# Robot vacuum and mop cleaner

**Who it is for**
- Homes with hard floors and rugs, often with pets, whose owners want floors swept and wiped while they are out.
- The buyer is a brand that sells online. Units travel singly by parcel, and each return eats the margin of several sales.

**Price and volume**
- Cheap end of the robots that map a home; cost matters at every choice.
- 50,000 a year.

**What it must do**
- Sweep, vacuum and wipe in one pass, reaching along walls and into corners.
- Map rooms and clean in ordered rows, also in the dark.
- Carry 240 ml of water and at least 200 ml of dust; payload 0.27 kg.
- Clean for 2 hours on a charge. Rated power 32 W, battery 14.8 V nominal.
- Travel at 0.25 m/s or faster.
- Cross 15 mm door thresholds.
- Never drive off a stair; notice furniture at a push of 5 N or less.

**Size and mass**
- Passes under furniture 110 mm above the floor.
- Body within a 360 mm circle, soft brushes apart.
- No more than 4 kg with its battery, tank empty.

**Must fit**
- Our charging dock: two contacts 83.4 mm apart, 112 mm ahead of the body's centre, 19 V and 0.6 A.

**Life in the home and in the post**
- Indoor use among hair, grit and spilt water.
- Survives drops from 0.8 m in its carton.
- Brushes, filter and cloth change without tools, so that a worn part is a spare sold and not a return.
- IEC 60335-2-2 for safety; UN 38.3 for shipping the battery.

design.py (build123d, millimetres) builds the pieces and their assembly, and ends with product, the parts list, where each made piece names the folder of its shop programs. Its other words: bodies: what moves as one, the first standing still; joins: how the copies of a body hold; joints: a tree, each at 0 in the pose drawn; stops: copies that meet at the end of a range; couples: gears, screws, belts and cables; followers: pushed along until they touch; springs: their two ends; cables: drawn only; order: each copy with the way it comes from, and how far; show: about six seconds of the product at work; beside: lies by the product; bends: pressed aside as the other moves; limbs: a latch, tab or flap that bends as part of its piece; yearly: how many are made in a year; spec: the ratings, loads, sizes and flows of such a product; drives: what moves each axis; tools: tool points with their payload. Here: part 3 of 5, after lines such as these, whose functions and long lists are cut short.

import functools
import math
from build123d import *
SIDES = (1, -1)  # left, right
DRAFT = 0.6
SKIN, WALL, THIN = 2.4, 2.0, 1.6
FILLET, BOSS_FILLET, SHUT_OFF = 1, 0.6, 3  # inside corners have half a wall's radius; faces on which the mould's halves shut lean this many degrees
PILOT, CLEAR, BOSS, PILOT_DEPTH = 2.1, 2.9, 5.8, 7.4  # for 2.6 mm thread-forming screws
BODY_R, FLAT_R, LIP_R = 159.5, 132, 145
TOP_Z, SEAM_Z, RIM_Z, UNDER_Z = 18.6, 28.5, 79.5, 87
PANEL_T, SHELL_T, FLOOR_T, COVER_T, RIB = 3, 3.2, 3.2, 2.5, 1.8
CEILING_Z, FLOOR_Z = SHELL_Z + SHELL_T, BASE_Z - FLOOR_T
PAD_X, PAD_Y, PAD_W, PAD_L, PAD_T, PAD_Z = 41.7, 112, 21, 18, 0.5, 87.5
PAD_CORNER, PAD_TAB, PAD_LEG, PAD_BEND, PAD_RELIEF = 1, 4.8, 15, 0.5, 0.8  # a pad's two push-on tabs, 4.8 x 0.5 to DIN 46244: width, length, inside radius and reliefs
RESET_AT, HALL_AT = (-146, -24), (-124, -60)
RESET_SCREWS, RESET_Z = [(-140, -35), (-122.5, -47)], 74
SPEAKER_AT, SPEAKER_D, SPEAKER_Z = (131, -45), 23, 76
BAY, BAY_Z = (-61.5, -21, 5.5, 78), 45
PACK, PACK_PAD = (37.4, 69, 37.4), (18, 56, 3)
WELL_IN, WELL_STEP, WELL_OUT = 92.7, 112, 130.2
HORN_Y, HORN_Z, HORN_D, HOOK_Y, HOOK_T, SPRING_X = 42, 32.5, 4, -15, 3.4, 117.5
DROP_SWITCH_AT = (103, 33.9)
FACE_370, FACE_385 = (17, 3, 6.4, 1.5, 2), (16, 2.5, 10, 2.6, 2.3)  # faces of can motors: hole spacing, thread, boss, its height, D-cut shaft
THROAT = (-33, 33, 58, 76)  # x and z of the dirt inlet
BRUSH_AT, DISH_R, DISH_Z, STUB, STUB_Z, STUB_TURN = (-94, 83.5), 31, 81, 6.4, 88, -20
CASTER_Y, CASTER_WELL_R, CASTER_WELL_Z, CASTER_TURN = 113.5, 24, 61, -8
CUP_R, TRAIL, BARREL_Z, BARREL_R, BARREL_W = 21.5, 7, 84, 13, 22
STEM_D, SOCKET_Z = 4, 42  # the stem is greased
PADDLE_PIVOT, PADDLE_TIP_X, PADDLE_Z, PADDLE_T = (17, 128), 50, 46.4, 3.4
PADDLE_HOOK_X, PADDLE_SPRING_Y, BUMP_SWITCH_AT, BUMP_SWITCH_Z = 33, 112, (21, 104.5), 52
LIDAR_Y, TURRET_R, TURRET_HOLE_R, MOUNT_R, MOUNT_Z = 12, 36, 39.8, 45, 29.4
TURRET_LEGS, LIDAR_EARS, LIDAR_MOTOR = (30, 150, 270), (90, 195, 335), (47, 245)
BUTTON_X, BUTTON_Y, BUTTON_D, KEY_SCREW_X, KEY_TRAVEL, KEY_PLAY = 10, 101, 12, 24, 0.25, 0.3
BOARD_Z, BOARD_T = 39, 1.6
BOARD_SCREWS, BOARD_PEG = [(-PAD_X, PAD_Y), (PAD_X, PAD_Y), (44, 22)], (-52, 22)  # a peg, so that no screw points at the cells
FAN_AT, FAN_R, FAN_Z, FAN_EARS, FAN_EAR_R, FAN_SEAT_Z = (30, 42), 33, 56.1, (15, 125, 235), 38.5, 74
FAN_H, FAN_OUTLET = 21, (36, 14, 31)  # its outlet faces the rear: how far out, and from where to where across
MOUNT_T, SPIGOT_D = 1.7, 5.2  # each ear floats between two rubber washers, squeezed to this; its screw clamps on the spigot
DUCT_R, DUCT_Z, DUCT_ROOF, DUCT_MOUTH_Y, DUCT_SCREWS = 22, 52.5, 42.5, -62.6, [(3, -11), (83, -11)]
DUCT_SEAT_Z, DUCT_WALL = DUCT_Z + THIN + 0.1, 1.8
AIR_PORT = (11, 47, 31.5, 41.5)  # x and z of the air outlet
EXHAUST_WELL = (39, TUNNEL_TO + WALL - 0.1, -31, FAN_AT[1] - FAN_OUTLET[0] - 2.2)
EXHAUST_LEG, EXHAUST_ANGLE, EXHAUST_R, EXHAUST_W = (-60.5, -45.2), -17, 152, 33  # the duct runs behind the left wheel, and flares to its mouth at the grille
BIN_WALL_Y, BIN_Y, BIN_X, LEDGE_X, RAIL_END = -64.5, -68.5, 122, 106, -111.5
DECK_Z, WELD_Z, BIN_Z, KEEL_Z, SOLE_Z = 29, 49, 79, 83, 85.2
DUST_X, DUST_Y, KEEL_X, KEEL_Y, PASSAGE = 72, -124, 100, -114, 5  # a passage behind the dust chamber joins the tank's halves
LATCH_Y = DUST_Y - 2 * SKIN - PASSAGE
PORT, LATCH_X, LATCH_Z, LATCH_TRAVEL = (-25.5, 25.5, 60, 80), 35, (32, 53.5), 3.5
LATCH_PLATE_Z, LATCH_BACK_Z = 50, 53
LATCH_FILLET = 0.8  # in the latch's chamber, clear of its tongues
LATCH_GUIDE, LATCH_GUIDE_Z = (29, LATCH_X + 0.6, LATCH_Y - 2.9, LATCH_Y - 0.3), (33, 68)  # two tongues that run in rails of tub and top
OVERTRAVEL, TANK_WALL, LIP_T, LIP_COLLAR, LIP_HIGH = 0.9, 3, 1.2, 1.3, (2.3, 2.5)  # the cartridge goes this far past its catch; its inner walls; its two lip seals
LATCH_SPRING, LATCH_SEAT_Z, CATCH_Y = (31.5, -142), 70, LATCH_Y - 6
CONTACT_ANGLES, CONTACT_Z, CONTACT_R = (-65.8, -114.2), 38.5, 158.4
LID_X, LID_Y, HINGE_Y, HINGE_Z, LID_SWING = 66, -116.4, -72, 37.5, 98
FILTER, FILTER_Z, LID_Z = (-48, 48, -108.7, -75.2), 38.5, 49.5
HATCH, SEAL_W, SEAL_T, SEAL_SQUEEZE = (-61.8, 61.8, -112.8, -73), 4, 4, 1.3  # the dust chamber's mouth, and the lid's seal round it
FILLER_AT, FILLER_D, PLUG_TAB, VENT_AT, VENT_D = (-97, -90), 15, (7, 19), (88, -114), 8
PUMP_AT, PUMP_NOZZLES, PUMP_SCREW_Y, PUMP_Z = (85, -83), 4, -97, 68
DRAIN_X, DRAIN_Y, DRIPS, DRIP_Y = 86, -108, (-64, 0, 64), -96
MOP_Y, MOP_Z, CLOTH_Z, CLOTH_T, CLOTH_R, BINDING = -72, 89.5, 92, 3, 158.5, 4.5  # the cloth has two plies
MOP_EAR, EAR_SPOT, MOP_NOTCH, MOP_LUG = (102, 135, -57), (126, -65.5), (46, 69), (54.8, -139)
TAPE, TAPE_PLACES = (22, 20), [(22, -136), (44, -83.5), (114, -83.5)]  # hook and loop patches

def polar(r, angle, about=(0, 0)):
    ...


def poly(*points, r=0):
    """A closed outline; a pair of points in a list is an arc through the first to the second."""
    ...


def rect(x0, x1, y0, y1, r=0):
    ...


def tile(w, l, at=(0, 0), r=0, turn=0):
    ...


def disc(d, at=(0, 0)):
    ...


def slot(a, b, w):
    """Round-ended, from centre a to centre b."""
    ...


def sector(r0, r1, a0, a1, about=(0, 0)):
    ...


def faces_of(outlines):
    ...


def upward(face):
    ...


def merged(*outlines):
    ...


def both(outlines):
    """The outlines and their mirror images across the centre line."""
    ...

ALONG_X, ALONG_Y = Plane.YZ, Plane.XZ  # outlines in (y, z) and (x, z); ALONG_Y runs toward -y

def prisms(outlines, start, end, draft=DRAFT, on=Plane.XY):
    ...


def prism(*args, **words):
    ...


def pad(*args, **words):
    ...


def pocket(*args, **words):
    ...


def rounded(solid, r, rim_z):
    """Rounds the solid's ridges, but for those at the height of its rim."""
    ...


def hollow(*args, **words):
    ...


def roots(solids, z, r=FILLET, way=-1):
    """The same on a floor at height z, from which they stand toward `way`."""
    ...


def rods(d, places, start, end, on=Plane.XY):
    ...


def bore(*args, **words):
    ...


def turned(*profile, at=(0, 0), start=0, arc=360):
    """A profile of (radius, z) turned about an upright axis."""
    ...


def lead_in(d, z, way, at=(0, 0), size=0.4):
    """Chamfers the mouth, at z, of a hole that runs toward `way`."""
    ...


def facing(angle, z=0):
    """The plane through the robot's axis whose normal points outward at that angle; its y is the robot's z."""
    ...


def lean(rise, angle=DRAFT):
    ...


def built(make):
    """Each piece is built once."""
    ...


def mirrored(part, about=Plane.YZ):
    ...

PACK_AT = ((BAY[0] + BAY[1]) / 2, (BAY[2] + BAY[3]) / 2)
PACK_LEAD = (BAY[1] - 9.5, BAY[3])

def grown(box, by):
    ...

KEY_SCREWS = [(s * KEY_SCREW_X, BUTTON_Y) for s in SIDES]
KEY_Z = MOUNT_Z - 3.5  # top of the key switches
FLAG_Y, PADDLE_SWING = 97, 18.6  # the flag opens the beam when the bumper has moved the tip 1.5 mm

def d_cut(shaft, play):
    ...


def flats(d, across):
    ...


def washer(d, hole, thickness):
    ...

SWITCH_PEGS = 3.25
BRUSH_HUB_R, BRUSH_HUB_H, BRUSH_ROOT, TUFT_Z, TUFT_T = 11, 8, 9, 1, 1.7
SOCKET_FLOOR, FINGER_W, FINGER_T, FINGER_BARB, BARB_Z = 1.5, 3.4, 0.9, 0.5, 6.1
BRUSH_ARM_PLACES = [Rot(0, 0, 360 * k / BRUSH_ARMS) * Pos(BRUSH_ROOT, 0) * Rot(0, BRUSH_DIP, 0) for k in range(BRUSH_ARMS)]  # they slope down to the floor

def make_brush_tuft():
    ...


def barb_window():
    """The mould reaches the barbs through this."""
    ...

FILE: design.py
@built
def make_brush_hub():
    """Rigid, and moulded over its tufts. A square socket takes the torque; two fingers click into the stub's recesses, and let go at about 18 N."""
    arm, face = prism(rect(-0.5, 16, -2.5, 2.5), 0, 2 * TUFT_Z + TUFT_T, 0), STUB / 2 + 0.05
    root = face + lean(BARB_Z - SOCKET_FLOOR, SHUT_OFF)
    finger = poly((root, SOCKET_FLOOR), (root + FINGER_T + 0.1, SOCKET_FLOOR), (face + FINGER_T, BRUSH_HUB_H), (face + 0.1, BRUSH_HUB_H), (face - FINGER_BARB, 6.9), (face - FINGER_BARB, 6.6), (face, BARB_Z))
    with BuildPart() as piece:
        add([at * arm for at in BRUSH_ARM_PLACES])
        add(rods(47, [(0, 0)], -10, 10), mode=Mode.INTERSECT)
        pad(disc(2 * BRUSH_HUB_R), 0, 3, 0)
        pad(disc(12.6), 3, BRUSH_HUB_H)
        pocket([tile(2 * face, 2 * face, r=0.5), tile(FINGER_W + 1.6, 13)], SOCKET_FLOOR, BRUSH_HUB_H, -DRAFT)
        add(barb_window(), mode=Mode.SUBTRACT)
        add([Rot(0, 0, turn) * prism(finger, -FINGER_W / 2, FINGER_W / 2, 0, ALONG_X) for turn in (0, 180)])
        add([at * make_brush_tuft() for at in BRUSH_ARM_PLACES], mode=Mode.SUBTRACT)
    return piece.part


# ---------------------------------------------------------------- Caster
CUP_Z, CUP_FLOOR, COLLAR_Z, CASTER_AXLE, AXLE_RIM_Z = 68, 70, CASTER_WELL_Z + 1, (3, 26), 86.8


@built
def make_caster_cup():
    dome = lambda t: turned((0, CUP_Z - t), (CUP_R - t + lean(t), CUP_Z - t), (CUP_R - t - 0.15, 80 - t / 2), [(CUP_R - t - 1.9, 83.3 - t * 0.8), (CUP_R - t - 5.5, 85.1 - t)], [(8, 86.5 - t), (0, 86.9 - t)], start=-90)
    well = lambda out: rect(-BARREL_W / 2 - 0.4 - out, BARREL_W / 2 + 0.4 + out, -30, BARREL_R - TRAIL + 0.9 + out, 2 + out)
    pockets = lambda out: rect(-CASTER_AXLE[1] / 2 - 0.2 - out, CASTER_AXLE[1] / 2 + 0.2 + out, -TRAIL - CASTER_AXLE[0] / 2 - out, -TRAIL + CASTER_AXLE[0] / 2 + out)
    with BuildPart() as piece:
        add(dome(0))
        add(dome(THIN) - prisms([well(1.5), pockets(1.5)], CUP_Z - 3, 90, -DRAFT), mode=Mode.SUBTRACT)
        pad(both(rect(BARREL_W / 2 - 1, CASTER_AXLE[1] / 2 + 2.2, -TRAIL - 3.6, -TRAIL + 3.6, 1.2)), AXLE_RIM_Z - 2.8, AXLE_RIM_Z)  # rims round the axle's seats
        hollow(well(lean(90 - CUP_FLOOR)), 90, CUP_FLOOR, THIN / 2)
        seat = merged(disc(CASTER_AXLE[0] + 0.04, (-TRAIL, BARREL_Z)), poly((-TRAIL - 1.3, BARREL_Z + 0.6), (-TRAIL + 1.3, BARREL_Z + 0.6), (-TRAIL + 1.7, 90), (-TRAIL - 1.7, 90)))  # the axle snaps in
        pocket(seat, -CASTER_AXLE[1] / 2 - 0.2, CASTER_AXLE[1] / 2 + 0.2, 0, ALONG_X)
        boss = prisms(disc(8), CUP_Z + 0.5, COLLAR_Z)
        add(boss + roots(boss, CUP_Z, THIN / 2))
        bore(STEM_D - 0.08, [(0, 0)], COLLAR_Z, CUP_Z + 0.6)
        lead_in(STEM_D, COLLAR_Z, 1)
    return piece.part


@built
def make_caster_roller():
    half, end = BARREL_W / 2, BARREL_R - 2.4
    with BuildPart() as piece:
        hollow = [(end - 1.2, half), (end - 1.35, 1.2), (3.5, 1.2), (3.3, half), (1.66, half), (1.58, 4)]
        add(turned(*[(r, -z) for r, z in hollow[::-1]], (end, -half), [(BARREL_R, 0), (end, half)], *hollow))
    return piece.part


GROOVE_Z, GROOVE_W, GROOVE_D, RING_CORD = SOCKET_Z - 0.9, 1.4, 3.2, 0.8  # an O-ring springs out behind the socket; a pull draws the caster out
COLLAR_R = 3.3


@built
def make_caster_stem():
    r = STEM_D / 2
    with BuildPart() as piece:
        add(turned((0, GROOVE_Z - 1.5), (r - 0.3, GROOVE_Z - 1.5), (r, GROOVE_Z - 1.2), (r, GROOVE_Z), (GROOVE_D / 2, GROOVE_Z), (GROOVE_D / 2, GROOVE_Z + GROOVE_W), (r, GROOVE_Z + GROOVE_W), (r, CASTER_WELL_Z), (COLLAR_R, CASTER_WELL_Z), (COLLAR_R, COLLAR_Z), (r, COLLAR_Z), (r, CUP_Z - 0.3), (r - 0.3, CUP_Z), (0, CUP_Z)))
    return piece.part


# ---------------------------------------------------------------- Air duct
def duct_plan(out):
    x, y = FAN_AT
    r = DUCT_R + out
    return poly((x - r, DUCT_MOUTH_Y - 3), (x + r, DUCT_MOUTH_Y - 3), (x + r, y), [(x, y + r), (x - r, y)])


def duct_roof(inset):
    return prism(poly((-70, 60), (-70, AIR_PORT[2] - WALL + inset), (-50 - inset / 3, AIR_PORT[2] - WALL + inset), (-24 - inset / 3, DUCT_ROOF + inset), (80, DUCT_ROOF + inset), (80, 60)), 0, 170, 0, ALONG_X)


def at_mouth(out, across):
    """A place `out` beyond the mouth of the exhaust, and `across` from its middle toward the front."""
    return polar(across, EXHAUST_ANGLE + 90, polar(EXHAUST_R + out, EXHAUST_ANGLE))


def exhaust_plan(inset):
    """The second channel, beside the first: back from the blower's well, out behind the wheel, and a little past its mouth."""
    x0, x1, (y0, y1), half = FAN_AT[0] + DUCT_R - DUCT_WALL + inset, EXHAUST_WELL[1] - inset, EXHAUST_LEG, EXHAUST_W / 2 - inset
    front, flare = EXHAUST_WELL[3] - inset, WELL_STEP + 4 + inset / 2
    plan = poly((x0, front), (x0, y0 + inset), (flare + 10, y0 + inset), at_mouth(-3, -half), at_mouth(3, -half), at_mouth(3, half), at_mouth(-14, half), (flare, y1 - inset), (x1, y1 - inset), (x1, front))
    return plan.fillet_2d(FILLET + inset, plan.vertices().sort_by_distance((x1, y1 - inset))[:1])


def beyond_mouths():
    return [rect(0, 60, -80, DUCT_MOUTH_Y), tile(20, 60, at_mouth(10, 0), turn=EXHAUST_ANGLE)]


def mouth_rebates():
    """A rebate inside each mouth, which tapers toward the roof: the mould's halves shut round it."""
    outlines = [tile(2 * DUCT_R - 2, 3, (FAN_AT[0], DUCT_MOUTH_Y + 0.2)), tile(3, EXHAUST_W - 2, at_mouth(-0.2, 0), turn=EXHAUST_ANGLE)]
    return [rebate & duct_roof(DUCT_WALL) for rebate in prisms(outlines, DUCT_Z, AIR_PORT[2] - 1, 2.5)]


@built
def make_duct():
    """One channel leads from the cartridge to the blower, the other from the blower to the left grille."""
    with BuildPart() as piece:
        add(rounded(prism(merged(duct_plan(0), exhaust_plan(0)), DUCT_Z, 20) & duct_roof(0), 1.5 * DUCT_WALL, DUCT_Z))
        add([rounded(prism(plan, DUCT_Z, 20) & duct_roof(DUCT_WALL), DUCT_WALL / 2, DUCT_Z) for plan in (duct_plan(-DUCT_WALL), exhaust_plan(DUCT_WALL))], mode=Mode.SUBTRACT)
        pocket(beyond_mouths(), DUCT_Z, 20, -DRAFT)
        add(mouth_rebates(), mode=Mode.SUBTRACT)
        pad([slot(at, (x, at[1]), 7) for at, x in zip(DUCT_SCREWS, (FAN_AT[0] - DUCT_R - 2.5, EXHAUST_WELL[1] + 2.5))], DUCT_Z, DUCT_Z - THIN, 0)
        pad(disc(BOSS, BOARD_SCREWS[2]), DUCT_ROOF + 0.5, BOARD_Z)
        pad(disc(BOSS - 0.6, BOARD_SCREWS[2]), DUCT_ROOF + 1, BOARD_Z + PILOT_DEPTH + 1.2)
        add([*rods(PILOT, BOARD_SCREWS[2:], BOARD_Z, BOARD_Z + PILOT_DEPTH), *rods(CLEAR, DUCT_SCREWS, DUCT_Z - 2, DUCT_Z)], mode=Mode.SUBTRACT)
    return piece.part


INTAKE_D = 27


@built
def make_duct_cover():
    _, x1, y0, y1 = EXHAUST_WELL
    with BuildPart() as piece:
        pad(merged(duct_plan(0), exhaust_plan(0), rect(FAN_AT[0], x1, y1 - 1, FAN_AT[1] - FAN_OUTLET[0])) - beyond_mouths(), DUCT_Z, DUCT_Z + THIN, 0)
        pad((duct_plan(-1.95) - duct_plan(-3)) & rect(0, 60, DUCT_MOUTH_Y + 4, 90), DUCT_Z, DUCT_Z - 1, 0)  # locates it for the weld
        pad((exhaust_plan(1.95) - exhaust_plan(3)) & rect(0, 135, -70, y0 - 2), DUCT_Z, DUCT_Z - 1, 0)
        pocket([disc(INTAKE_D, FAN_AT), rect(FAN_AT[0] + DUCT_R + 0.5, x1 - WALL - 0.3, y0 + WALL, y1 - WALL - 0.3, 2)], DUCT_Z, DUCT_Z + THIN, 0)
    return piece.part


@built
def make_exhaust_gasket():
    _, x0, x1 = FAN_OUTLET
    outlet = (FAN_AT[0] + x0, FAN_AT[0] + x1, FAN_Z + 2, FAN_Z + FAN_H - 4)
    with BuildPart() as piece:
        pad(rect(*grown(outlet, 4.5), 2) - rect(*outlet, 1), 0, 3, 0)
    return piece.part


EXHAUST_FOAM = (EXHAUST_W, 23, 5)


@built
def make_exhaust_foam():
    """Open-celled: it quietens the air, and the grille holds it on the duct's mouth."""
    with BuildPart() as piece:
        pad(tile(*EXHAUST_FOAM[:2], r=2), 0, EXHAUST_FOAM[2], 0)
    return piece.part


@built
def make_fan_gasket():
    return washer(INTAKE_D + 12, INTAKE_D, 3)


@built
def make_fan_mount():
    return washer(9.6, SPIGOT_D + 0.2, 2)


MOUTH = (FAN_AT[0] - DUCT_R - 3, FAN_AT[0] + DUCT_R + 3, 26.5, 55.5)


@built
def make_intake_mesh():
    with BuildPart() as piece:
        pad(rect(*MOUTH, 2), 0, 0.5, 0)
    return piece.part


@built
def make_duct_gasket():
    with BuildPart() as piece:
        pad(rect(*MOUTH, 2) - rect(AIR_PORT[0], AIR_PORT[1] + 2, AIR_PORT[2] + 0.5, DUCT_Z - 2, 2), 0, 3, 0)
    return piece.part


def lip_seal(opening, r, high):
    """A collar bonded in a port of the bay's wall, and a thin lip that flares out at 45 degrees to a bead on the cartridge; the suction presses it on."""
    inner, outer, flare = rect(*opening, r), rect(*grown(opening, LIP_T), r + LIP_T), high - LIP_T
    with BuildPart() as piece:
        pad(outer, -LIP_COLLAR, 0.3, 0)
        pad(outer, 0.3, 0.3 + flare, -45)
        pad(rect(*grown(opening, high), r + high), 0.3 + flare, high, 0)
        pocket(inner, -LIP_COLLAR, high, 0)
        pocket(inner, 0.3, 0.3 + flare, -45)
        pocket(rect(*grown(opening, flare), r + flare), 0.3 + flare, high, 0)
    return piece.part


@built
def make_bin_gasket():
    return lip_seal(THROAT, 3, LIP_HIGH[0])


@built
def make_outlet_gasket():
    return lip_seal(grown(AIR_PORT, -LIP_T - 0.03), 2 - LIP_T, LIP_HIGH[1])


# ---------------------------------------------------------------- Dust and water cartridge
def bin_plan(inset):
    return disc(2 * (BODY_R - inset)) & rect(-BIN_X + inset, BIN_X - inset, -170, BIN_Y - inset)


PUMP_ROOM = (DUST_X + SKIN, KEEL_X - 4, PUMP_SCREW_Y - 5, BIN_Y - SKIN)
PUMP_COVER_Z, PUMP_COVER_SCREW, PUMP_DRAIN = DECK_Z + 2.4, (80, PUMP_ROOM[2] - 3.5), (78, -90)


def dry_rooms(out):
    """The three chambers that the tank wraps round, grown by `out`."""
    return merged([rect(*grown(room, out)) for room in ((-DUST_X, DUST_X, DUST_Y, 0), (-LATCH_X - 1, LATCH_X + 1, -170, LATCH_Y), (0, *PUMP_ROOM[1:3], 0))])


def bin_rooms():
    """Dust chamber, latch chamber, pump chamber and tank, at the weld."""
    inside = bin_plan(SKIN)
    dust, latch = rect(-DUST_X, DUST_X, DUST_Y, BIN_Y - SKIN), rect(-LATCH_X - 1, LATCH_X + 1, -170, LATCH_Y) & inside
    return dust, latch, rect(*PUMP_ROOM), faces_of(inside - dry_rooms(TANK_WALL))


def tank_seam(play):
    """The tongue that is welded in a groove of the tank's inner walls; it runs into the lap of the outer wall at both ends."""
    return (dry_rooms(TANK_WALL - 0.7 + play) - dry_rooms(TANK_WALL - 1.5 - play)) & bin_plan(SKIN / 2 - 0.2)


def latch_rails():
    return both(rect(LATCH_X - 3, LATCH_X + 2, LATCH_GUIDE[2] - 2, LATCH_GUIDE[2] - 0.2))


NOZZLES = [(PUMP_AT[0], PUMP_AT[1] + s * PUMP_NOZZLES) for s in SIDES]  # outlet, inlet
DRAINS = [(s * DRAIN_X, DRAIN_Y) for s in SIDES]
LATCH_SPRINGS = [(s * LATCH_SPRING[0], LATCH_SPRING[1]) for s in SIDES]
PUMP_SCREW = (PUMP_AT[0], PUMP_SCREW_Y)
TRUNNION_D, LUG_D, LUG_AT = 3.8, 4, (HINGE_Y - 3.6, HINGE_Z + 6.6)
SHELF = (-DUST_X - 0.8, DUST_X + 0.8, DUST_Y - 0.8, BIN_Y - SKIN / 2)
NIPPLE_D, NIPPLE_Z = 3.3, KEEL_Z - SKIN - 5


def plug_notch():
    return rect(PUMP_AT[0] - 5.6, PUMP_AT[0] + 5.6, BIN_Y - SKIN - 1, BIN_Y + 1)


LAP_Z, SOLE_PEGS = WELD_Z + 1.2, [(s * 50, -85) for s in SIDES]  # these locate the welded halves


def weld_lap(outside, inside):
    return bin_plan(outside) - bin_plan(inside) - rect(-LID_X - 0.2 - outside, LID_X + 0.2 + outside, LID_Y, 0)


def tub_openings():
    """Side cores: the dirt inlet and the unused emptying port."""
    port = prism(rect(*PORT, 1), BODY_R - 5.4, 220, 0, ALONG_Y) - prism(disc(2 * BODY_R - 6), 0, 100, 0)
    return [prism(rect(*THROAT, 3), -BIN_Y + SKIN + 0.5, 20, 0, ALONG_Y), port.solid()]


@built
def make_tub():
    dust, latch, pump, tanks = bin_rooms()
    floor = KEEL_Z - SKIN
    keel = poly((-KEEL_X, -60), (-KEEL_X, KEEL_Y), (-DUST_X - SKIN, KEEL_Y), (-DUST_X - SKIN, DUST_Y - SKIN), (-LATCH_X - 1 - SKIN, DUST_Y - SKIN), (-LATCH_X - 1 - SKIN, -170),
                (LATCH_X + 1 + SKIN, -170), (LATCH_X + 1 + SKIN, DUST_Y - SKIN), (DUST_X + SKIN, DUST_Y - SKIN), (DUST_X + SKIN, KEEL_Y), (KEEL_X, KEEL_Y), (KEEL_X, -60))
    sumps = [t & zone for t in tanks for zone in (rect(-KEEL_X + SKIN, KEEL_X - SKIN, KEEL_Y + SKIN, 0), rect(-LATCH_X - 1, LATCH_X + 1, -170, 0))]
    with BuildPart() as piece:
        pad(bin_plan(0), WELD_Z, SOLE_Z)
        add([rounded(step, SKIN / 2, SOLE_Z + 1) for step in prisms(rect(-130, 130, -175, -62) - keel, BIN_Z, SOLE_Z + 1, -DRAFT)], mode=Mode.SUBTRACT)
        pocket(rect(-130, 130, -175, -55) - (rect(-LATCH_X - 1, LATCH_X + 1, -170, -100) - disc(2 * BODY_R - 5.6)), KEEL_Z, SOLE_Z + 1, 0)
        hollow([dust, pump, *sumps], WELD_Z, floor, SKIN / 2)
        hollow(latch, WELD_Z, floor, LATCH_FILLET)
        hollow(tanks, WELD_Z, BIN_Z - SKIN, SKIN / 2)
        # Sides of the port, which also stop the latch, its rails, and seats for its springs
        pad(latch_rails(), LATCH_BACK_Z + LATCH_TRAVEL + 0.3, floor + 1, -DRAFT)
        fillet(piece.edges(Select.NEW), RIB / 3)
        pad(both(rect(PORT[1] + 0.3, PORT[1] + 2.1, -155.6, LATCH_Y + 1)), LATCH_BACK_Z + LATCH_TRAVEL, floor + 1, -DRAFT)
        fillet(piece.edges(Select.NEW), RIB / 3)
        pad(both(rect(PORT[1] + 1, LATCH_X + 2, LATCH_SPRING[1] - 1.5, LATCH_SPRING[1] + 1.5)), LATCH_SEAT_Z, floor + 1, -DRAFT)
        add(rods(2.8, LATCH_SPRINGS, LATCH_SEAT_Z - 3, LATCH_SEAT_Z + 1))
        pocket(rect(*SHELF), WELD_Z, WELD_Z + WALL, 0)
        # Pump seat and water ways
        pad(disc(BOSS, PUMP_SCREW), PUMP_Z, floor + 1, -DRAFT)
        pad([disc(NIPPLE_D, at) for at in NOZZLES], floor + 1, NIPPLE_Z)
        add([*rods(1.3, NOZZLES, NIPPLE_Z, KEEL_Z), *rods(3, DRAINS, floor - 1, KEEL_Z), *rods(2, [PUMP_DRAIN], floor - 1, KEEL_Z), *rods(PILOT, [PUMP_SCREW], PUMP_Z, PUMP_Z + 12)], mode=Mode.SUBTRACT)
        pad(both(rect(MOP_LUG[0], MOP_LUG[0] + 3, MOP_LUG[1] - 6, MOP_LUG[1])), UNDER_Z, BIN_Z - 1, -DRAFT)  # the mop's latches catch here
        pocket([weld_lap(-0.2, SKIN / 2 + 0.05), tank_seam(0.1)], WELD_Z, LAP_Z, 0)
        bore(3.1, SOLE_PEGS, KEEL_Z - 1.2, KEEL_Z)
        pocket(rect(-LATCH_X - 0.3, LATCH_X + 0.3, -170, -145), WELD_Z, LATCH_Z[1])
        pocket(plug_notch(), WELD_Z, WELD_Z + 3.6)
        add(tub_openings(), mode=Mode.SUBTRACT)
    return piece.part


def contact_seats():
    """Side cores, drawn straight to the rear."""
    floors = [facing(a, CONTACT_Z).offset(CONTACT_R) * upward(slot((-11, 0), (11, 0), 10.4)) for a in CONTACT_ANGLES]
    return [Solid.extrude(floor, (0, -60, 0)) for floor in floors]


LID_LEDGE_Y, LID_CATCH_Y, LID_BARB = LID_Y - 2, LID_Y - 2.3, 1.2  # edge of the lid's ledge, face of the catch, and their overlap
LID_SCOOP, LID_SCOOP_Z, LID_LIP = (20, 13), DECK_Z + 5.5, (15, 33, 2)  # room for a finger before the catch, and two lips to lift the lid by


def plug_tab(grow, beyond=0):
    return slot((0, 0), (0, PLUG_TAB[0] / 2 - PLUG_TAB[1] - beyond), PLUG_TAB[0] + 2 * grow)


@built
def make_cartridge_top():
    dust, latch, pump, tanks = bin_rooms()
    deck = DECK_Z + WALL
    with BuildPart() as piece:
        pad(bin_plan(0), WELD_Z, DECK_Z)
        hollow([dust, pump, *tanks], WELD_Z, deck, SKIN / 2)
        hollow(latch, WELD_Z, deck, LATCH_FILLET)
        pad([weld_lap(0, SKIN / 2) - plug_notch(), tank_seam(0)], WELD_Z, LAP_Z, 0)
        pad(latch_rails(), WELD_Z, deck - 1, -DRAFT)
        pad([sector(BODY_R - 3.1, BODY_R - 1, a - 6.5, a + 6.5) for a in CONTACT_ANGLES], deck - 1, CONTACT_Z + 7)
        add(contact_seats(), mode=Mode.SUBTRACT)
        pocket(rect(-LATCH_X - 0.3, LATCH_X + 0.3, -170, -145), LATCH_Z[0], LAP_Z + 1, -DRAFT)
        # Opening and bearings of the lid; room for its catch and for a finger under its lips; slot for the latch's hook; filler and vent
        pad(both(rect(LID_X - 1, LID_X + 3.4, HINGE_Y - 4, BIN_Y - 1)), deck - 1, HINGE_Z + 3.5)
        pocket(rect(-LID_X, LID_X, LID_Y, BIN_Y + 2), DECK_Z, LAP_Z + 1, -DRAFT)
        pocket([rect(-LID_LIP[1] - 1, LID_LIP[1] + 1, DUST_Y + 0.5, LID_Y + 1), rect(-8.3, 8.3, CATCH_Y - 0.3, CATCH_Y + 5.6)], DECK_Z, deck, 0)
        r = TRUNNION_D / 2 + 0.12
        bearing = poly((HINGE_Y + r + 0.2, WELD_Z + 1), (HINGE_Y + r, HINGE_Z), [(HINGE_Y, HINGE_Z - r), (HINGE_Y - r, HINGE_Z)], (HINGE_Y - r - 0.2, WELD_Z + 1))
        add(prism(bearing, -LID_X - 5, LID_X + 5, 0, ALONG_X) & prism(rect(-LID_X - 3.5, LID_X + 3.5, -90, -60), DECK_Z + WALL, WELD_Z + 1, -DRAFT), mode=Mode.SUBTRACT)
        pad(Pos(*FILLER_AT) * merged(disc(FILLER_D + 10), plug_tab(2, 4)), deck - 1, deck + 2.2, 0)
        pad(disc(FILLER_D + 3.6, FILLER_AT), deck + 2, deck + 5)
        pocket(Pos(*FILLER_AT) * merged(disc(FILLER_D + 6.4), plug_tab(0.3, 4)), DECK_Z, DECK_Z + 2.2, 0)
        add([*rods(VENT_D + 0.4, [VENT_AT], DECK_Z, DECK_Z + 0.4), *rods(2, [VENT_AT], DECK_Z, deck), prism(disc(FILLER_D, FILLER_AT), DECK_Z + 2.2, deck + 6, -DRAFT)], mode=Mode.SUBTRACT)
        pocket(plug_notch(), WELD_Z, WELD_Z - 3.6)
        # Hatch through which the pump is fitted after the weld's leak test
        ledge = PUMP_COVER_Z + THIN
        pad(disc(10.4, PUMP_COVER_SCREW) - rect(*grown(PUMP_ROOM, 1)), deck - 1, ledge + THIN)
        pad(disc(BOSS, PUMP_COVER_SCREW), ledge, ledge + PILOT_DEPTH + 1.4)
        pocket([pump_cover_plan(0.15), disc(3.6, polar(2.2, -90, PUMP_COVER_SCREW))], DECK_Z, ledge)  # with room for the stub of the cover's gate
        bore(PILOT, [PUMP_COVER_SCREW], ledge, ledge + PILOT_DEPTH)
    return piece.part


def pump_cover_plan(play):
    return merged(rect(*grown(PUMP_ROOM, 0.8 + play), 1), slot(PUMP_COVER_SCREW, (PUMP_COVER_SCREW[0], PUMP_SCREW_Y), 6.6 + 2 * play))


@built
def make_pump_cover():
    with BuildPart() as piece:
        pad(pump_cover_plan(0), PUMP_COVER_Z, PUMP_COVER_Z + THIN, 0)
        bore(CLEAR, [PUMP_COVER_SCREW], PUMP_COVER_Z, PUMP_COVER_Z + THIN)
    return piece.part


def water_ways(grow):
    """From both halves of the tank to the pump, and from the pump to the three drip holes."""
    w, (outlet, inlet) = 4 + 2 * grow, NOZZLES
    feed = merged(slot(*DRAINS, w), slot(inlet, (inlet[0], DRAIN_Y), w))
    drip = merged(slot(outlet, (DRIPS[2], outlet[1]), w), slot((DRIPS[2], outlet[1]), (DRIPS[2], DRIP_Y), w), slot((DRIPS[2], DRIP_Y), (DRIPS[0], DRIP_Y), w))
    return [feed, drip]


SOLE = (-KEEL_X, KEEL_X, KEEL_Y - 2, BIN_Y - 2)


@built
def make_sole():
    """Closes the water ways; its overhanging edges are the rails of the mop plate."""
    with BuildPart() as piece:
        pad(rect(*SOLE, 2), SOLE_Z, UNDER_Z, 0)
        pad([*water_ways(1.4), rect(-94, 58, BIN_Y - 6.4, BIN_Y - 5), *both(rect(93, 94.4, KEEL_Y + 2, BIN_Y - 5))], SOLE_Z + 0.5, KEEL_Z, 0)
        pad([disc(3, at) for at in SOLE_PEGS], SOLE_Z, KEEL_Z - 1)
        pocket(water_ways(0), KEEL_Z, SOLE_Z, 0)
        bore(1.5, [(x, DRIP_Y) for x in DRIPS], KEEL_Z, UNDER_Z)
    return piece.part


def catch_core():
    """Side core under the barb of the lid's catch."""
    return prism(rect(-6.5, 6.5, LID_SCOOP_Z, WELD_Z), -LID_CATCH_Y + 0.5, 20, 0, ALONG_Y)


@built
def make_shelf():
    """Roofs the dust chamber round its mouth. It carries the lid's seal, its catch, and two fingers that close its bearings."""
    y, barb_z, tip = LID_CATCH_Y, LID_SCOOP_Z, LID_LEDGE_Y + LID_BARB  # the seal holds the lid's ledge against the barb
    catch = poly((y, WELD_Z), (y - 0.2, barb_z), (tip, barb_z), (tip, barb_z - 0.3), (y - 0.1, barb_z - 2.6), (y - 0.15, DECK_Z), (y - 1.4, DECK_Z), (y - 1.6, WELD_Z))
    with BuildPart() as piece:
        pad(rect(*grown(SHELF, -0.1)) - rect(*HATCH, 2), WELD_Z, WELD_Z + WALL, 0)
        add(prism(catch, -7, 7, 0, ALONG_X) & prism(rect(-6.2, 6.2, y - 5, y + 5), WELD_Z, DECK_Z - 1))
        pad(both(rect(LID_X + 0.4, LID_X + 3, HINGE_Y - 1.1, HINGE_Y + 1.1)), HINGE_Z + TRUNNION_D / 2 + 0.15, WELD_Z, -DRAFT)
    return piece.part


@built
def make_lid_seal():
    with BuildPart() as piece:
        pad(rect(*grown(HATCH, SEAL_W), 1) - rect(*HATCH, 2), 0, SEAL_T, 0)
    return piece.part


def lid_sides():
    """Side cores that form the lid's pivots and stop pins."""
    return [prism(rect(LUG_AT[0] - 3, HINGE_Y + 2.5, DECK_Z + 2.3, LID_Z), s * (LID_X - 1.3), s * 120, 0, ALONG_X) for s in SIDES]


def lid_outlet():
    return prism(rect(AIR_PORT[0], AIR_PORT[1], DECK_Z + WALL + 0.4, FILTER_Z, 1), -FILTER[3] + 0.5, 20, 0, ALONG_Y)


@built
def make_lid():
    """Its outer wall presses on the seal; the inner one holds the filters, and a tunnel leads the clean air out at the front."""
    deck, x, rear = DECK_Z + WALL, LID_X - 0.3, LID_Y + 0.6
    x0, x1, y0, y1 = FILTER
    outline = (-x, x, rear, BIN_Y)
    with BuildPart() as piece:
        pad(rect(*outline), deck, DECK_Z, 0)
        pad(rect(*outline), deck, WELD_Z - SEAL_T + SEAL_SQUEEZE)
        hollow(rect(*grown(outline, -1.9)), LID_Z, deck)
        add(roots(prisms(rect(*grown(FILTER, THIN), 2), DECK_Z, LID_Z), deck, THIN / 2, 1))
        pad(rect(AIR_PORT[0] - THIN, AIR_PORT[1] + THIN, y1, BIN_Y - 1), deck, FILTER_Z + THIN + FILLET)
        hollow(rect(0, x1 + 5, y1 + THIN - lean(LID_Z - DECK_Z), BIN_Y - 1.9), LID_Z, FILTER_Z + THIN, THIN / 2)
        pocket(rect(*FILTER, 1), LID_Z, FILTER_Z)
        hollow(rect(*grown(FILTER, -0.2), 1.2), FILTER_Z, deck, THIN / 2)
        ribs = [rect(a - 0.6, a + 0.6, y0 - 0.5, y0 + 9) for a in (-40, -20, 0, 20, 40)] + [rect(a - 0.6, a + 0.6, y1 - 9, y1 + 0.5) for a in (-40, -20, 0)]
        add(roots(prisms(ribs, FILTER_Z, deck - 1, -DRAFT), deck, 0.6, 1))
        add([r for s in SIDES for d, at in ((TRUNNION_D, (HINGE_Y, HINGE_Z)), (LUG_D, LUG_AT)) for r in rods(d, [at], s * (x - 1), s * (x + 3.2), ALONG_X)])
        # Finger scoop, with the ledge for the catch at its floor, and the two lips
        half, floor = LID_SCOOP[0] / 2, LID_SCOOP_Z
        pad(rect(-half - 1.8, half + 1.8, rear + 1, rear + LID_SCOOP[1] + 1.8), deck, floor + 1.8)
        pad(rect(-half - 1.8, half + 1.8, rear + 1, y0 - 0.5), deck, floor + 1.8 + FILLET)
        hollow(rect(-half - 5, half + 5, rear + 1.9, y0 - THIN + lean(LID_Z - DECK_Z)), LID_Z, floor + 1.8, THIN / 2)
        pocket(rect(-half, half, rear - 5, rear + LID_SCOOP[1], 4), DECK_Z, floor)
        ledge = poly((rear + 0.8, floor), (LID_LEDGE_Y, floor), (LID_LEDGE_Y, floor + 0.6), (rear + 0.8, floor + 5))
        add(prism(ledge, -7, 7, 0, ALONG_X) & prism(rect(-6, 6, rear - 5, rear + 5), floor, LID_Z))
        pad(both(rect(*LID_LIP[:2], rear - LID_LIP[2], rear + 1)), DECK_Z, deck, 0)
        add(lid_outlet(), mode=Mode.SUBTRACT)
    return piece.part


def filter_layer(thickness, play=0.25):
    with BuildPart() as piece:
        pad(rect(FILTER[0] + play, FILTER[1] - play, FILTER[2] + play, FILTER[3] - play, 1), 0, thickness, 0)
    return piece.part


HEPA_T, FOAM_T, MESH_T, HEPA_PLAY, HEPA_RIM = 6, 2, 0.5, 1.1, 1.5


@built
def make_hepa_filter():
    x0, _, y0, y1 = FILTER
    with BuildPart() as piece:
        add(filter_layer(HEPA_T, HEPA_PLAY))
        pleats = [poly((x - 1.4, z), (x, HEPA_T / 2 - 0.8 * (z - HEPA_T / 2)), (x + 1.4, z)) for k in range(44) for x, z in [(x0 + 5 + 2 * k, HEPA_T * (k % 2))]]
        pocket(pleats, -y1 + 2.4, -y0 - 2.4, 0, ALONG_Y)
    return piece.part


@built
def make_hepa_rim():
    """The foam band round the filter, which its well squeezes by a third."""
    with BuildPart() as piece:
        pad(rect(*grown(FILTER, HEPA_RIM - HEPA_PLAY), 1.5) - rect(*grown(FILTER, -HEPA_PLAY), 1), 0, HEPA_T, 0)
    return piece.part


@built
def make_foam_filter():
    return filter_layer(FOAM_T)


@built
def make_filter_mesh():
    return filter_layer(MESH_T, 0.5)


FRAME_Z = FILTER_Z + HEPA_T + FOAM_T + MESH_T


@built
def make_filter_frame():
    """Soft and oversize, so that it grips in the lid and pulls out by hand."""
    _, _, y0, y1 = FILTER
    with BuildPart() as piece:
        pad(rect(*grown(FILTER, 0.35), 1.3), LID_Z, FRAME_Z)
        pocket([tile(21, y1 - y0 - 6, (x, (y0 + y1) / 2), 2) for x in (-34.5, -11.5, 11.5, 34.5)], FRAME_Z, LID_Z, 0)
    return piece.part


FLAP = (THROAT[0] - 3, THROAT[1] + 3, THROAT[2] - 6.5, THROAT[3] + 2)
FLAP_T = 0.5


@built
def make_flap():
    with BuildPart() as piece:
        pad(rect(*FLAP, 2), 0, FLAP_T, 0)
    return piece.part


@built
def make_latch():
    """The finger presses its bar, which draws the hook out of the top shell."""
    plate, face, back, wall = LATCH_PLATE_Z, BODY_R - 0.3, LATCH_Y - 0.6, CATCH_Y + 2.4
    tip = LATCH_Z[0]
    with BuildPart() as piece:
        pad(merged(rect(-LATCH_X, LATCH_X, -170, back), rect(-LATCH_GUIDE[1], LATCH_GUIDE[1], -143, -135)) & disc(2 * BODY_R - 2 * SKIN - 1), plate, LATCH_BACK_Z, 0)
        pad(rect(-LATCH_X, LATCH_X, -170, -140) & (disc(2 * face) - disc(2 * face - 7)), plate, plate - 2.6)
        cheek = poly((LATCH_X, -170), (LATCH_X, -150.8), (LATCH_X - 3.6, -150.8), (19.5, wall), (16.5, wall), (LATCH_X - 7.5, -153.5), (LATCH_X - 7.5, -170)) & disc(2 * face)
        pad(merged(both(cheek), rect(-18, 18, CATCH_Y + 0.4, wall)), plate, tip)
        scoops = prisms(both(poly((LATCH_X - 7.6, plate - 3), [(LATCH_X - 6.2, tip + 5), (LATCH_X - 2, tip - 0.5)], (LATCH_X - 12, tip - 0.5), (LATCH_X - 12, plate - 3))), 140, 165, 0, ALONG_Y)
        add([scoop & prism(rect(-50, 50, -170, -151.6), tip - 1, plate) for scoop in scoops], mode=Mode.SUBTRACT)
        hook = poly((CATCH_Y - 0.15, plate), (CATCH_Y + 0.1, CEILING_Z + 1), (CATCH_Y + 0.8, CEILING_Z + 1), (CATCH_Y + 5.1, DECK_Z + 0.3), (CATCH_Y + 5.35, plate))  # three ribs form its ramp
        add(prism(hook, -9, 9, 0, ALONG_X) & prism(rect(-8.2, 8.2, CATCH_Y - 3, CATCH_Y + 9) - both(rect(1, 6.2, wall + 0.2, CATCH_Y + 10)), plate, 20))
        add(rods(2.8, LATCH_SPRINGS, LATCH_BACK_Z - 1, LATCH_BACK_Z + 3))
        for end in LATCH_GUIDE_Z:
            pad(both(rect(*LATCH_GUIDE)), plate, end)
    return piece.part


@built
def make_rear_contact():
    with BuildPart() as piece:
        pad(slot((-9, 0), (9, 0), 7.6), 0, 3, 2)
        fillet(piece.edges().group_by(Axis.Z)[-1], 1.8)
    return piece.part


@built
def make_filler_plug():
    r = FILLER_D / 2
    with BuildPart() as piece:
        add(turned((0, 0.1), (r + 3, 0.1), (r + 3, 2.2), (r + 0.05, 2.2), (r + 0.05, 4), (r + 0.35, 4.7), (r + 0.05, 5.4), (r + 0.05, 6.4), (r - 0.6, 7.2), (r - 2, 7.2), (r - 2.2, 2.2), (0, 2.2)))
        pad(plug_tab(0), 0.1, 1.3, 0)
    return piece.part


HOSE = (5, 3, 9)


@built
def make_pump_hose():
    return washer(*HOSE)


# ---------------------------------------------------------------- Mop
TAPES = [(s * x, y) for x, y in TAPE_PLACES for s in SIDES]
MOP_LATCH_Z, MOP_LATCH_ROOT = 84, (38, MOP_LUG[0] - 0.2, -121, -116.6)
MOP_PEGS, MOP_BARB, MOP_ARM_T = [(41, -118.8), (50, -118.8)], 1.6, 2.3
SKIRT_Z, MOP_HOOKS = RIM_Z + 1.1, (-82, -105)


def mop_windows():
    """The mould reaches through these to the hooks."""
    return both([rect(KEEL_X - 3.2, KEEL_X + 0.6, y - 5.7, y + 5.7) for y in MOP_HOOKS])


@built
def make_mop_plate():
    ear_x0, ear_x1, ear_y = MOP_EAR
    hooks = [rect(KEEL_X - 2.5, KEEL_X + 2.5, y - 5, y + 5) for y in MOP_HOOKS]
    with BuildPart() as piece:
        plan = disc(2 * BODY_R - 0.4) & rect(-170, 170, -170, MOP_Y - 0.5)
        pad(plan, CLOTH_Z, MOP_Z, 0)
        pad((plan - disc(2 * BODY_R - 4.4)) & rect(-170, 170, -170, MOP_Y - 4), MOP_Z, SKIRT_Z)
        r = BODY_R - 2.2  # a fillet inside the skirt
        cove = turned((r - FILLET, MOP_Z), [polar(FILLET, 45, (r - FILLET, MOP_Z - FILLET)), (r + lean(FILLET), MOP_Z - FILLET)], (r + FILLET, MOP_Z - FILLET), (r + FILLET, MOP_Z), start=180, arc=180)
        add(cove & prism(rect(-170, 170, -170, MOP_Y - 4), MOP_Z, SKIRT_Z))
        pocket(rect(-LATCH_X - 3.7, LATCH_X + 3.7, -170, -140), SOLE_Z + 0.3, SKIRT_Z - 1, -DRAFT)
        pocket(both(rect(*MOP_NOTCH, -170, -135) - disc(2 * BODY_R - 7)), CLOTH_Z, SKIRT_Z - 1, -DRAFT)
        # Ears, of which the right one carries the magnet
        ear = rect(ear_x0, ear_x1, MOP_Y - 8, ear_y, 5)
        pad(both(ear), MOP_Z, CLOTH_Z - 0.6, 0)
        mid = (ear_x0 + ear_x1) / 2
        pocket(both([rect(ear_x0 + 1.2, mid - 0.6, MOP_Y - 0.5, ear_y - 1.2, 3.5), rect(mid + 0.6, ear_x1 - 1.2, MOP_Y - 0.5, ear_y - 1.2, 3.5)]), CLOTH_Z - 1.1, CLOTH_Z, 0)
        pad(both(disc(5.5, EAR_SPOT)), CLOTH_Z - 1.2, CLOTH_Z - 0.9, 0)
        pad(disc(MAGNET[0] + 2.6, MAGNET_AT), MOP_Z, MAGNET_Z + 0.1, 0)
        bore(MAGNET[0] + 0.2, [MAGNET_AT], MAGNET_Z, MAGNET_Z + MAGNET[1])
        # Hooks that slide on the cartridge's rails, runners, drip holes and pegs for the latches
        pad(both([h & rect(KEEL_X + 0.15, 170, -170, 0) for h in hooks]), MOP_Z, KEEL_Z + 0.4)
        pad(both([h & rect(0, KEEL_X + 1, -170, 0) for h in hooks]), SOLE_Z - 0.2, KEEL_Z + 0.4, 0)
        pocket(mop_windows(), CLOTH_Z, SOLE_Z - 0.2, SHUT_OFF)
        pad(both([rect(66, 90, SOLE[2] - 1.9, SOLE[2] - 0.3), rect(MOP_NOTCH[0] - 4, MOP_NOTCH[0] - 1.8, -149, -144)]), MOP_Z, SOLE_Z + 0.3)  # stop the plate, and the latches
        pad([*both([rect(88, 89.4, KEEL_Y, MOP_Y - 3), rect(30, 31.4, KEEL_Y, MOP_Y - 3)]), *[disc(9, (x, DRIP_Y)) for x in DRIPS]], MOP_Z, UNDER_Z + 0.15, 0)
        pocket([disc(6, (x, DRIP_Y)) for x in DRIPS], CLOTH_Z, UNDER_Z, 1)
        add(rods(2.2, [(s * x, y) for s in SIDES for x, y in MOP_PEGS], MOP_Z, UNDER_Z))
        pocket([tile(TAPE[0] + 0.6, TAPE[1] + 0.6, at) for at in TAPES], CLOTH_Z - 1, CLOTH_Z, 0)
    return piece.part


MAGNET, MAGNET_AT, MAGNET_Z = (8, 3), (HALL_AT[0] - 1, HALL_AT[1] - 2.8), UNDER_Z - 0.2  # it gives the Hall switch 12 mT


@built
def make_left_mop_latch():
    """An arm that bends inward under the finger and lets go of the cartridge's lug."""
    x, y = MOP_LUG
    face = x - 0.2
    with BuildPart() as piece:
        arm = poly((face, MOP_LATCH_ROOT[2] + 1), (face - MOP_ARM_T, MOP_LATCH_ROOT[2] + 1), (face - MOP_ARM_T, -143.5), (MOP_NOTCH[0] + 1.5, -146), (MOP_NOTCH[0] + 1.5, -150), (MOP_NOTCH[0] + 4, -150.1), (face, -148.6), (face, y + 0.15), (face + MOP_BARB, y + 0.15), (face + MOP_BARB, y + 0.9), (face, y + 5))
        pad(arm, MOP_Z - 0.3, MOP_LATCH_Z)
        pad(rect(*MOP_LATCH_ROOT), MOP_Z, UNDER_Z, 0)
        bore(2.3, MOP_PEGS, UNDER_Z, MOP_Z)
    return piece.part


@built
def make_right_mop_latch():
    return mirrored(make_left_mop_latch())


def cloth_plan(inset):
    face = disc(2 * (CLOTH_R - inset)) & rect(-170, 170, -170, MOP_Y - inset)
    face = face.faces()[0]
    return face.fillet_2d(max(2.5 - inset, 1), [v for v in face.vertices() if abs(v.Y - MOP_Y + inset) < 0.01])


@built
def make_cloth():
    with BuildPart() as piece:
        pad(cloth_plan(BINDING), 0, CLOTH_T, 0)
    return piece.part


@built
def make_binding():
    with BuildPart() as piece:
        pad(cloth_plan(0) - cloth_plan(BINDING), 0, 2 * CLOTH_T - 1.5, 0)
    return piece.part


@built
def make_tape():
    with BuildPart() as piece:
        pad(tile(*TAPE), 0, 0.5, 0)
    return piece.part

# ---------------------------------------------------------------- Boards, bare; each has its parts on its own +z side
def board(outline, holes):
    with BuildPart() as piece:
        pad(outline, 0, BOARD_T, 0)
        bore(CLEAR, holes, 0, BOARD_T)
    return piece.part


BOARD = (72, 4, 88)  # half width, rear edge, front edge
MAIN_OUTLINE = [(BOARD[0], BOARD[1]), (BOARD[0], BOARD[2]), (PAD_X + 6, BOARD[2]), (PAD_X + 6, PAD_Y + 5), (PAD_X - 6, PAD_Y + 5), (PAD_X - 6, BOARD[2])]
MAIN_OUTLINE += [(-x, y) for x, y in MAIN_OUTLINE[::-1]]
MAIN_HOLES = [(-x, y) for x, y in (*BOARD_SCREWS, BOARD_PEG)]  # the board lies face down
KEY_OUTLINE = [(-29, BUTTON_Y - 8), (29, BUTTON_Y - 8), (29, BUTTON_Y + 12), (-29, BUTTON_Y + 12)]
RESET_OUTLINE = [(-150.5, -20), (-135.5, -20), (-135.5, -31), (-117.5, -39), (-117.5, -63.5), (-131, -63.5), (-142.5, -50), (-149, -32)]
BOARD_CORNER, INLET_Y, LOOM_Z, RESET_SOCKET = 1.5, BOARD[2] - 9.2, BOARD_Z - BOARD_T - 2.4, (-133, -47)
SOCKETS = {name: (x, BOARD[2], 90) for name, x in (("bumper", -64.5), ("side brush", -53.5), ("battery", -28.5), ("right bump", -15.5), ("keys", 0), ("left bump", 15.5), ("blower", 28.5), ("dock", 53.5), ("front cliff", 65))}
SOCKETS |= {name: (x, BOARD[1], -90) for name, x in (("roller", -38), ("lidar", -14), ("reset", -1), ("pump", 56), ("speaker", 65))}
SOCKETS |= {f"{word} {name}": (s * BOARD[0], y, 90 - 90 * s) for s, word in zip(SIDES, ("left", "right")) for name, y in (("wheel", 48), ("cliff", 70))}  # x, y, way out


@built
def make_main_board():
    return board(poly(*MAIN_OUTLINE, r=BOARD_CORNER) - disc(3, (-SOCKETS["battery"][0], INLET_Y + 4.3)), MAIN_HOLES)  # peg of the Micro-Fit socket


@built
def make_key_board():
    return board(poly(*KEY_OUTLINE, r=BOARD_CORNER), KEY_SCREWS)


@built
def make_reset_board():
    return board(poly(*RESET_OUTLINE, r=BOARD_CORNER), RESET_SCREWS)


# ---------------------------------------------------------------- Bought parts, to their catalogue sizes
def screw(d, length, head_d, head_h, point):
    with BuildPart() as piece:
        add(turned((0, -length), (d * 0.1 if point > 1 else d * 0.38, -length), (d / 2, point - length), (d / 2, 0), (head_d / 2, 0), (head_d / 2, head_h * 0.5), (head_d / 3, head_h), (0, head_h)))
        pocket(merged(tile(2.6, 0.7), tile(0.7, 2.6)), head_h, head_h - 1.2, 0)
    return piece.part


@built
def make_screw():
    return screw(2.6, 8, 4.9, 2.16, 2.08)


@built
def make_motor_screw():
    return screw(3, 5, 5.6, 2.4, 0.36)


@built
def make_roller_motor_screw():
    return screw(2.5, 5, 5, 2.1, 0.3)


@built
def make_pin(d, length):
    with BuildPart() as piece:
        Cylinder(d / 2, length, align=(Align.CENTER, Align.CENTER, Align.MIN))
        chamfer(piece.edges().filter_by(GeomType.CIRCLE), d / 10)
    return piece.part


@built
def make_magnet():
    with BuildPart() as piece:
        pad(disc(MAGNET[0]), 0, MAGNET[1], 0)
        chamfer(piece.edges().filter_by(GeomType.CIRCLE), 0.15)
    return piece.part


@built
def make_ring(size, outer):
    bore_d, outside, width = size
    race = bore_d + (outside - bore_d) * 0.325
    with BuildPart() as piece:
        add(washer(outside, race + 0.4, width) if outer else washer(race, bore_d, width))
        if outer:
            chamfer(piece.edges().filter_by(GeomType.CIRCLE).sort_by(SortBy.RADIUS)[-2:], 0.25)
    return piece.part


@built
def make_grip_ring():
    with BuildPart() as piece:
        Torus((GROOVE_D + RING_CORD) / 2, RING_CORD / 2)
    return piece.part


WHEEL_MOTOR, ROLLER_MOTOR, SIDE_MOTOR = (24.4, 30.8, True, FACE_370), (27.7, 38, False, FACE_385), (24.4, 18, False, FACE_370)  # can diameter, length, encoder, face
MOTOR_TAP, SHAFT_OUT, TERMINAL_R = 4.2, 7.5, 9


@built
def make_motor(size):
    d, length, encoder, (holes, thread, boss, boss_h, shaft) = size
    with BuildPart() as piece:
        Cylinder(d / 2, length, align=(Align.CENTER, Align.CENTER, Align.MAX))
        fillet(piece.edges().filter_by(GeomType.CIRCLE), 0.8)
        add([*rods(boss, [(0, 0)], 0, boss_h), *rods(boss, [(0, 0)], -length, -length - 1.5)])
        pad([tile(0.5, 2, (s * TERMINAL_R, 0)) for s in SIDES], -length, -length - 2.5, 0)
        if encoder:
            pad(disc(d - 1) - disc(8), -length - 1, -length - 2.2, 0)
        add([*rods(shaft + 0.06, [(0, 0)], -length - 3, boss_h), *rods(thread, [(0, s * holes / 2) for s in SIDES], 0, -MOTOR_TAP)], mode=Mode.SUBTRACT)
        bore(d - 5, [(0, 0)], -5, 4 - length)
    return piece.part


@built
def make_rotor(size):
    d, length, encoder, (*_, boss_h, shaft) = size
    with BuildPart() as piece:
        pad(d_cut(shaft, 0), SHAFT_OUT, boss_h, 0)
        add([*rods(shaft, [(0, 0)], boss_h, -length - (5.5 if encoder else 1.5)), *rods(d - 6, [(0, 0)], -5.1, 4.1 - length)])
        if encoder:
            add(rods(13, [(0, 0)], -length - 3, -length - 5.5))
    return piece.part


@built
def make_blower():
    """Its intake face is z = 0."""
    reach, x0, x1 = FAN_OUTLET
    ears = [polar(FAN_EAR_R, a) for a in FAN_EARS]
    ear_z = FAN_SEAT_Z - MOUNT_T - FAN_Z
    with BuildPart() as piece:
        pad(merged(disc(2 * FAN_R), rect(x0 - 2, x1 + 2, 0, -reach)), 0, FAN_H, 0)
        pad([slot(at, polar(FAN_R - 2, a), 9.6) for at, a in zip(ears, FAN_EARS)], ear_z - THIN, ear_z, 0)
        add(rods(32, [(0, 0)], FAN_H, FAN_H + 6.5))
        pocket(merged(disc(2 * FAN_R - 4), rect(x0, x1, 0, -reach - 1)), 2, FAN_H - 4, 0)
        add([*rods(INTAKE_D, [(0, 0)], 0, 2), *rods(3.06, [(0, 0)], 0, FAN_H), *rods(26, [(0, 0)], FAN_H - 2, FAN_H + 5), *rods(SPIGOT_D + 0.5, ears, 0, FAN_H)], mode=Mode.SUBTRACT)
    return piece.part


@built
def make_impeller():
    with BuildPart() as piece:
        add([*rods(50, [(0, 0)], FAN_H - 6, FAN_H - 4.1), *rods(3, [(0, 0)], 9, FAN_H), *rods(25, [(0, 0)], FAN_H - 1.9, FAN_H + 4.9)])
        pad([tile(16, 0.9, polar(17.5, a), turn=a + 40) for a in range(0, 360, 40)], FAN_H - 5, 3, 0)
    return piece.part


HEAD_R, HEAD_Z, LIDAR_BASE_Z, LIDAR_CAN = 30, 3.2, 22, (24.4, 43)


@built
def make_lidar_base():
    ears, motor = [polar(MOUNT_R, a) for a in LIDAR_EARS], polar(*LIDAR_MOTOR)
    with BuildPart() as piece:
        add(rods(2 * HEAD_R + 5, [(0, 0)], LIDAR_BASE_Z, MOUNT_Z + 0.6))
        pad(merged(slot(polar(20, LIDAR_MOTOR[1]), motor, 18), disc(26, motor)), CEILING_Z + 0.6, MOUNT_Z + 0.6, 0)
        pad([slot(at, polar(HEAD_R, a), 8) for at, a in zip(ears, LIDAR_EARS)], MOUNT_Z, MOUNT_Z + THIN, 0)
        add(rods(LIDAR_CAN[0], [motor], MOUNT_Z, LIDAR_CAN[1]))
        add([*rods(35.1, [(0, 0)], LIDAR_BASE_Z, LIDAR_BASE_Z + 4), *rods(42, [(0, 0)], LIDAR_BASE_Z + 3, LIDAR_BASE_Z + 5.7), *rods(CLEAR, ears, MOUNT_Z, MOUNT_Z + 2)], mode=Mode.SUBTRACT)
    return piece.part


@built
def make_lidar_head():
    with BuildPart() as piece:
        add([*rods(2 * HEAD_R, [(0, 0)], HEAD_Z, LIDAR_BASE_Z - 0.1), *rods(35, [(0, 0)], LIDAR_BASE_Z - 1, LIDAR_BASE_Z + 4), *rods(41, [(0, 0)], LIDAR_BASE_Z + 3.1, LIDAR_BASE_Z + 5.6)])
        add([*rods(6, [(-11, 12.5)], -22, -32, ALONG_Y), *rods(9, [(9, 12.5)], -22, -32, ALONG_Y)], mode=Mode.SUBTRACT)  # laser and lens
    return piece.part


@built
def make_pack():
    w, l, h = PACK
    with BuildPart() as piece:
        pad(tile(w, h, (0, h / 2), 9.2), -l / 2, l / 2, 0, ALONG_Y)
    return piece.part


@built
def make_pack_socket():
    """Three leaves that press on the pack's pads as it slides in; drawn on the bay's front wall."""
    x, z = PACK_LEAD[0], BAY_Z + 5
    reach = BAY[3] - lean(UNDER_Z - z) - PACK_AT[1] - PACK[1] / 2
    with BuildPart() as piece:
        pad(tile(8.8, 7.6, (x, z)), 0, -4, 0)
        pad(tile(13, 7.6, (x, z)), 0, 0.8, 0)
        pad([tile(1.6, 2, (x + k * 2.5, z + 1)) for k in (-1, 0, 1)], 0.8, reach, 0)
    return piece.part


RECEPTACLE_GRIP, RECEPTACLE_L = 6.4, 15.6


@built
def make_receptacle():
    """Crimped on a charging lead; z = 0 is the end of the tab that it grips."""
    with BuildPart() as piece:
        pad(tile(PAD_TAB + 1, 2, r=0.9), 0, RECEPTACLE_GRIP, 0)
        pad(tile(2.8, 2, r=0.9), 0, RECEPTACLE_GRIP - RECEPTACLE_L, 0)
        pocket(tile(PAD_TAB + 0.1, PAD_T - 0.04), 0, RECEPTACLE_GRIP, 0)
    return piece.part


@built
def make_cliff_sensor():
    with BuildPart() as piece:
        pad(tile(22, 6), 0, -3.4, 0)
        pad([tile(8.6, 4, (s * 5, 0), 0.8) for s in SIDES], 0, 0.3, 0)
    return piece.part


@built
def make_ir_sensor():
    with BuildPart() as piece:
        pad(tile(22, 11), 0, -1.2, 0)
        pad(tile(16, 5), 0, 1.2, 0)
        pad(tile(8, 4.3, (0, -3)), -1.2, -4.1, 0)  # the socket of its lead
    return piece.part


@built
def make_bump_switch():
    """A slotted optical switch, screwed at its origin; the slot opens toward -x."""
    y, z = FLAG_Y + 0.5 - BUMP_SWITCH_AT[1], PADDLE_Z + PADDLE_T / 2 - BUMP_SWITCH_Z
    with BuildPart() as piece:
        pad(rect(-8.5, 2.6, z - 4.6, z + 4.6) - rect(-9, -2.5, z - 2, z + 2), -y - 2.8, -y + 2.8, 0, ALONG_Y)
        pad(merged(disc(5.2), rect(-2.6, 2.6, y, 0)), 0, -THIN, 0)
        bore(CLEAR, [(0, 0)], 0, -2)
    return piece.part


PLUNGER_X, PLUNGER_SPARE, PLUNGER_TRAVEL = 2, 0.8, 1.9  # travel left when the wheel hangs out, and back to rest; it switches halfway


@built
def make_drop_switch():
    """A long-stroke microswitch, 12.8 x 6.5 x 5.8."""
    with BuildPart() as piece:
        pad(rect(-6.4, 6.4, -1.7, 4.8), 0, -5.8, 0)
        pad([tile(0.9, 3.4, (x, -3)) for x in (-5.08, 0, 5.08)], -2.7, -3.1, 0)
        pocket(merged(tile(1.3, 2, (PLUNGER_X, 4.6)), rect(PLUNGER_X - 1.2, PLUNGER_X + 1.2, 2 - PLUNGER_SPARE, 2.5 + PLUNGER_TRAVEL)), -1.35, -4.45, 0)
        bore(2, [(s * SWITCH_PEGS, 0) for s in SIDES], 0, -6)
    return piece.part


@built
def make_drop_plunger():
    """As the arm's horn presses it in."""
    tip = HORN_Y - HORN_D / 2 + lean(SPRING_X - 1 - DROP_SWITCH_AT[0] - PLUNGER_X - 0.6) - DROP_SWITCH_AT[1]
    with BuildPart() as piece:
        pad(merged(rect(PLUNGER_X - 0.6, PLUNGER_X + 0.6, 2.2, tip), rect(PLUNGER_X - 1.1, PLUNGER_X + 1.1, 2, 2.5)), -1.4, -4.4, 0)
    return piece.part


@built
def make_key_switch():
    with BuildPart() as piece:
        pad(tile(6, 6), 0, 2.7, 0)
        add([*rods(4.6, [(0, 0)], 1.2 - KEY_TRAVEL, 2), *rods(3.3, [(0, 0)], 2, 3)], mode=Mode.SUBTRACT)
    return piece.part


@built
def make_key_plunger():
    with BuildPart() as piece:
        add([*rods(4.5, [(0, 0)], 1.2, 2), *rods(3.2, [(0, 0)], 2, MOUNT_Z - KEY_Z)])
    return piece.part


@built
def make_speaker():
    with BuildPart() as piece:
        add(turned((0, -2), (8, -2.2), (SPEAKER_D / 2 - 1.5, -3), (SPEAKER_D / 2, -3), (SPEAKER_D / 2, 0), (6.5, 0), (6, 3.4), (0, 3.4)))
    return piece.part


@built
def make_pump():
    """Stands on its nozzles, which point to +z."""
    nozzles, ear = [(0, s * PUMP_NOZZLES) for s in SIDES], (0, PUMP_SCREW_Y - PUMP_AT[1])
    with BuildPart() as piece:
        pad(tile(15, 16, r=3), 0, -14, 0)
        pad(flats(15.4, 12), -14, -33, 0)
        pad(slot((0, 0), ear, 6.4), 0, -THIN, 0)
        add(rods(NIPPLE_D, nozzles, 0, 6.5))
        pocket(slot(*nozzles, 5), -3, -6, 0)
        add([*rods(1.5, nozzles, -4, 7), *rods(CLEAR, [ear], 0, -2)], mode=Mode.SUBTRACT)
    return piece.part


@built
def make_vent():
    """Lets air into the tank as the pump draws, and holds water back."""
    with BuildPart() as piece:
        pad(disc(VENT_D), 0, 0.3, 0)
    return piece.part


@built
def make_pad_plug():
    """Two flat contacts on the cartridge; its own z points to the robot's rear."""
    with BuildPart() as piece:
        pad(tile(11, 7), 0, SKIN + 0.1, 0)
        pad(tile(13, 9), SKIN + 0.1, SKIN + 1.1, 0)
    return piece.part


PIN_IN, PIN_OUT, PIN_FOOT = OVERTRAVEL + 0.2, 0.9, (0.6, 1)  # the pins' travel either way from where the latched cartridge holds them, and their common foot
SPRING_PINS = [(s * 2.5, 0) for s in SIDES]
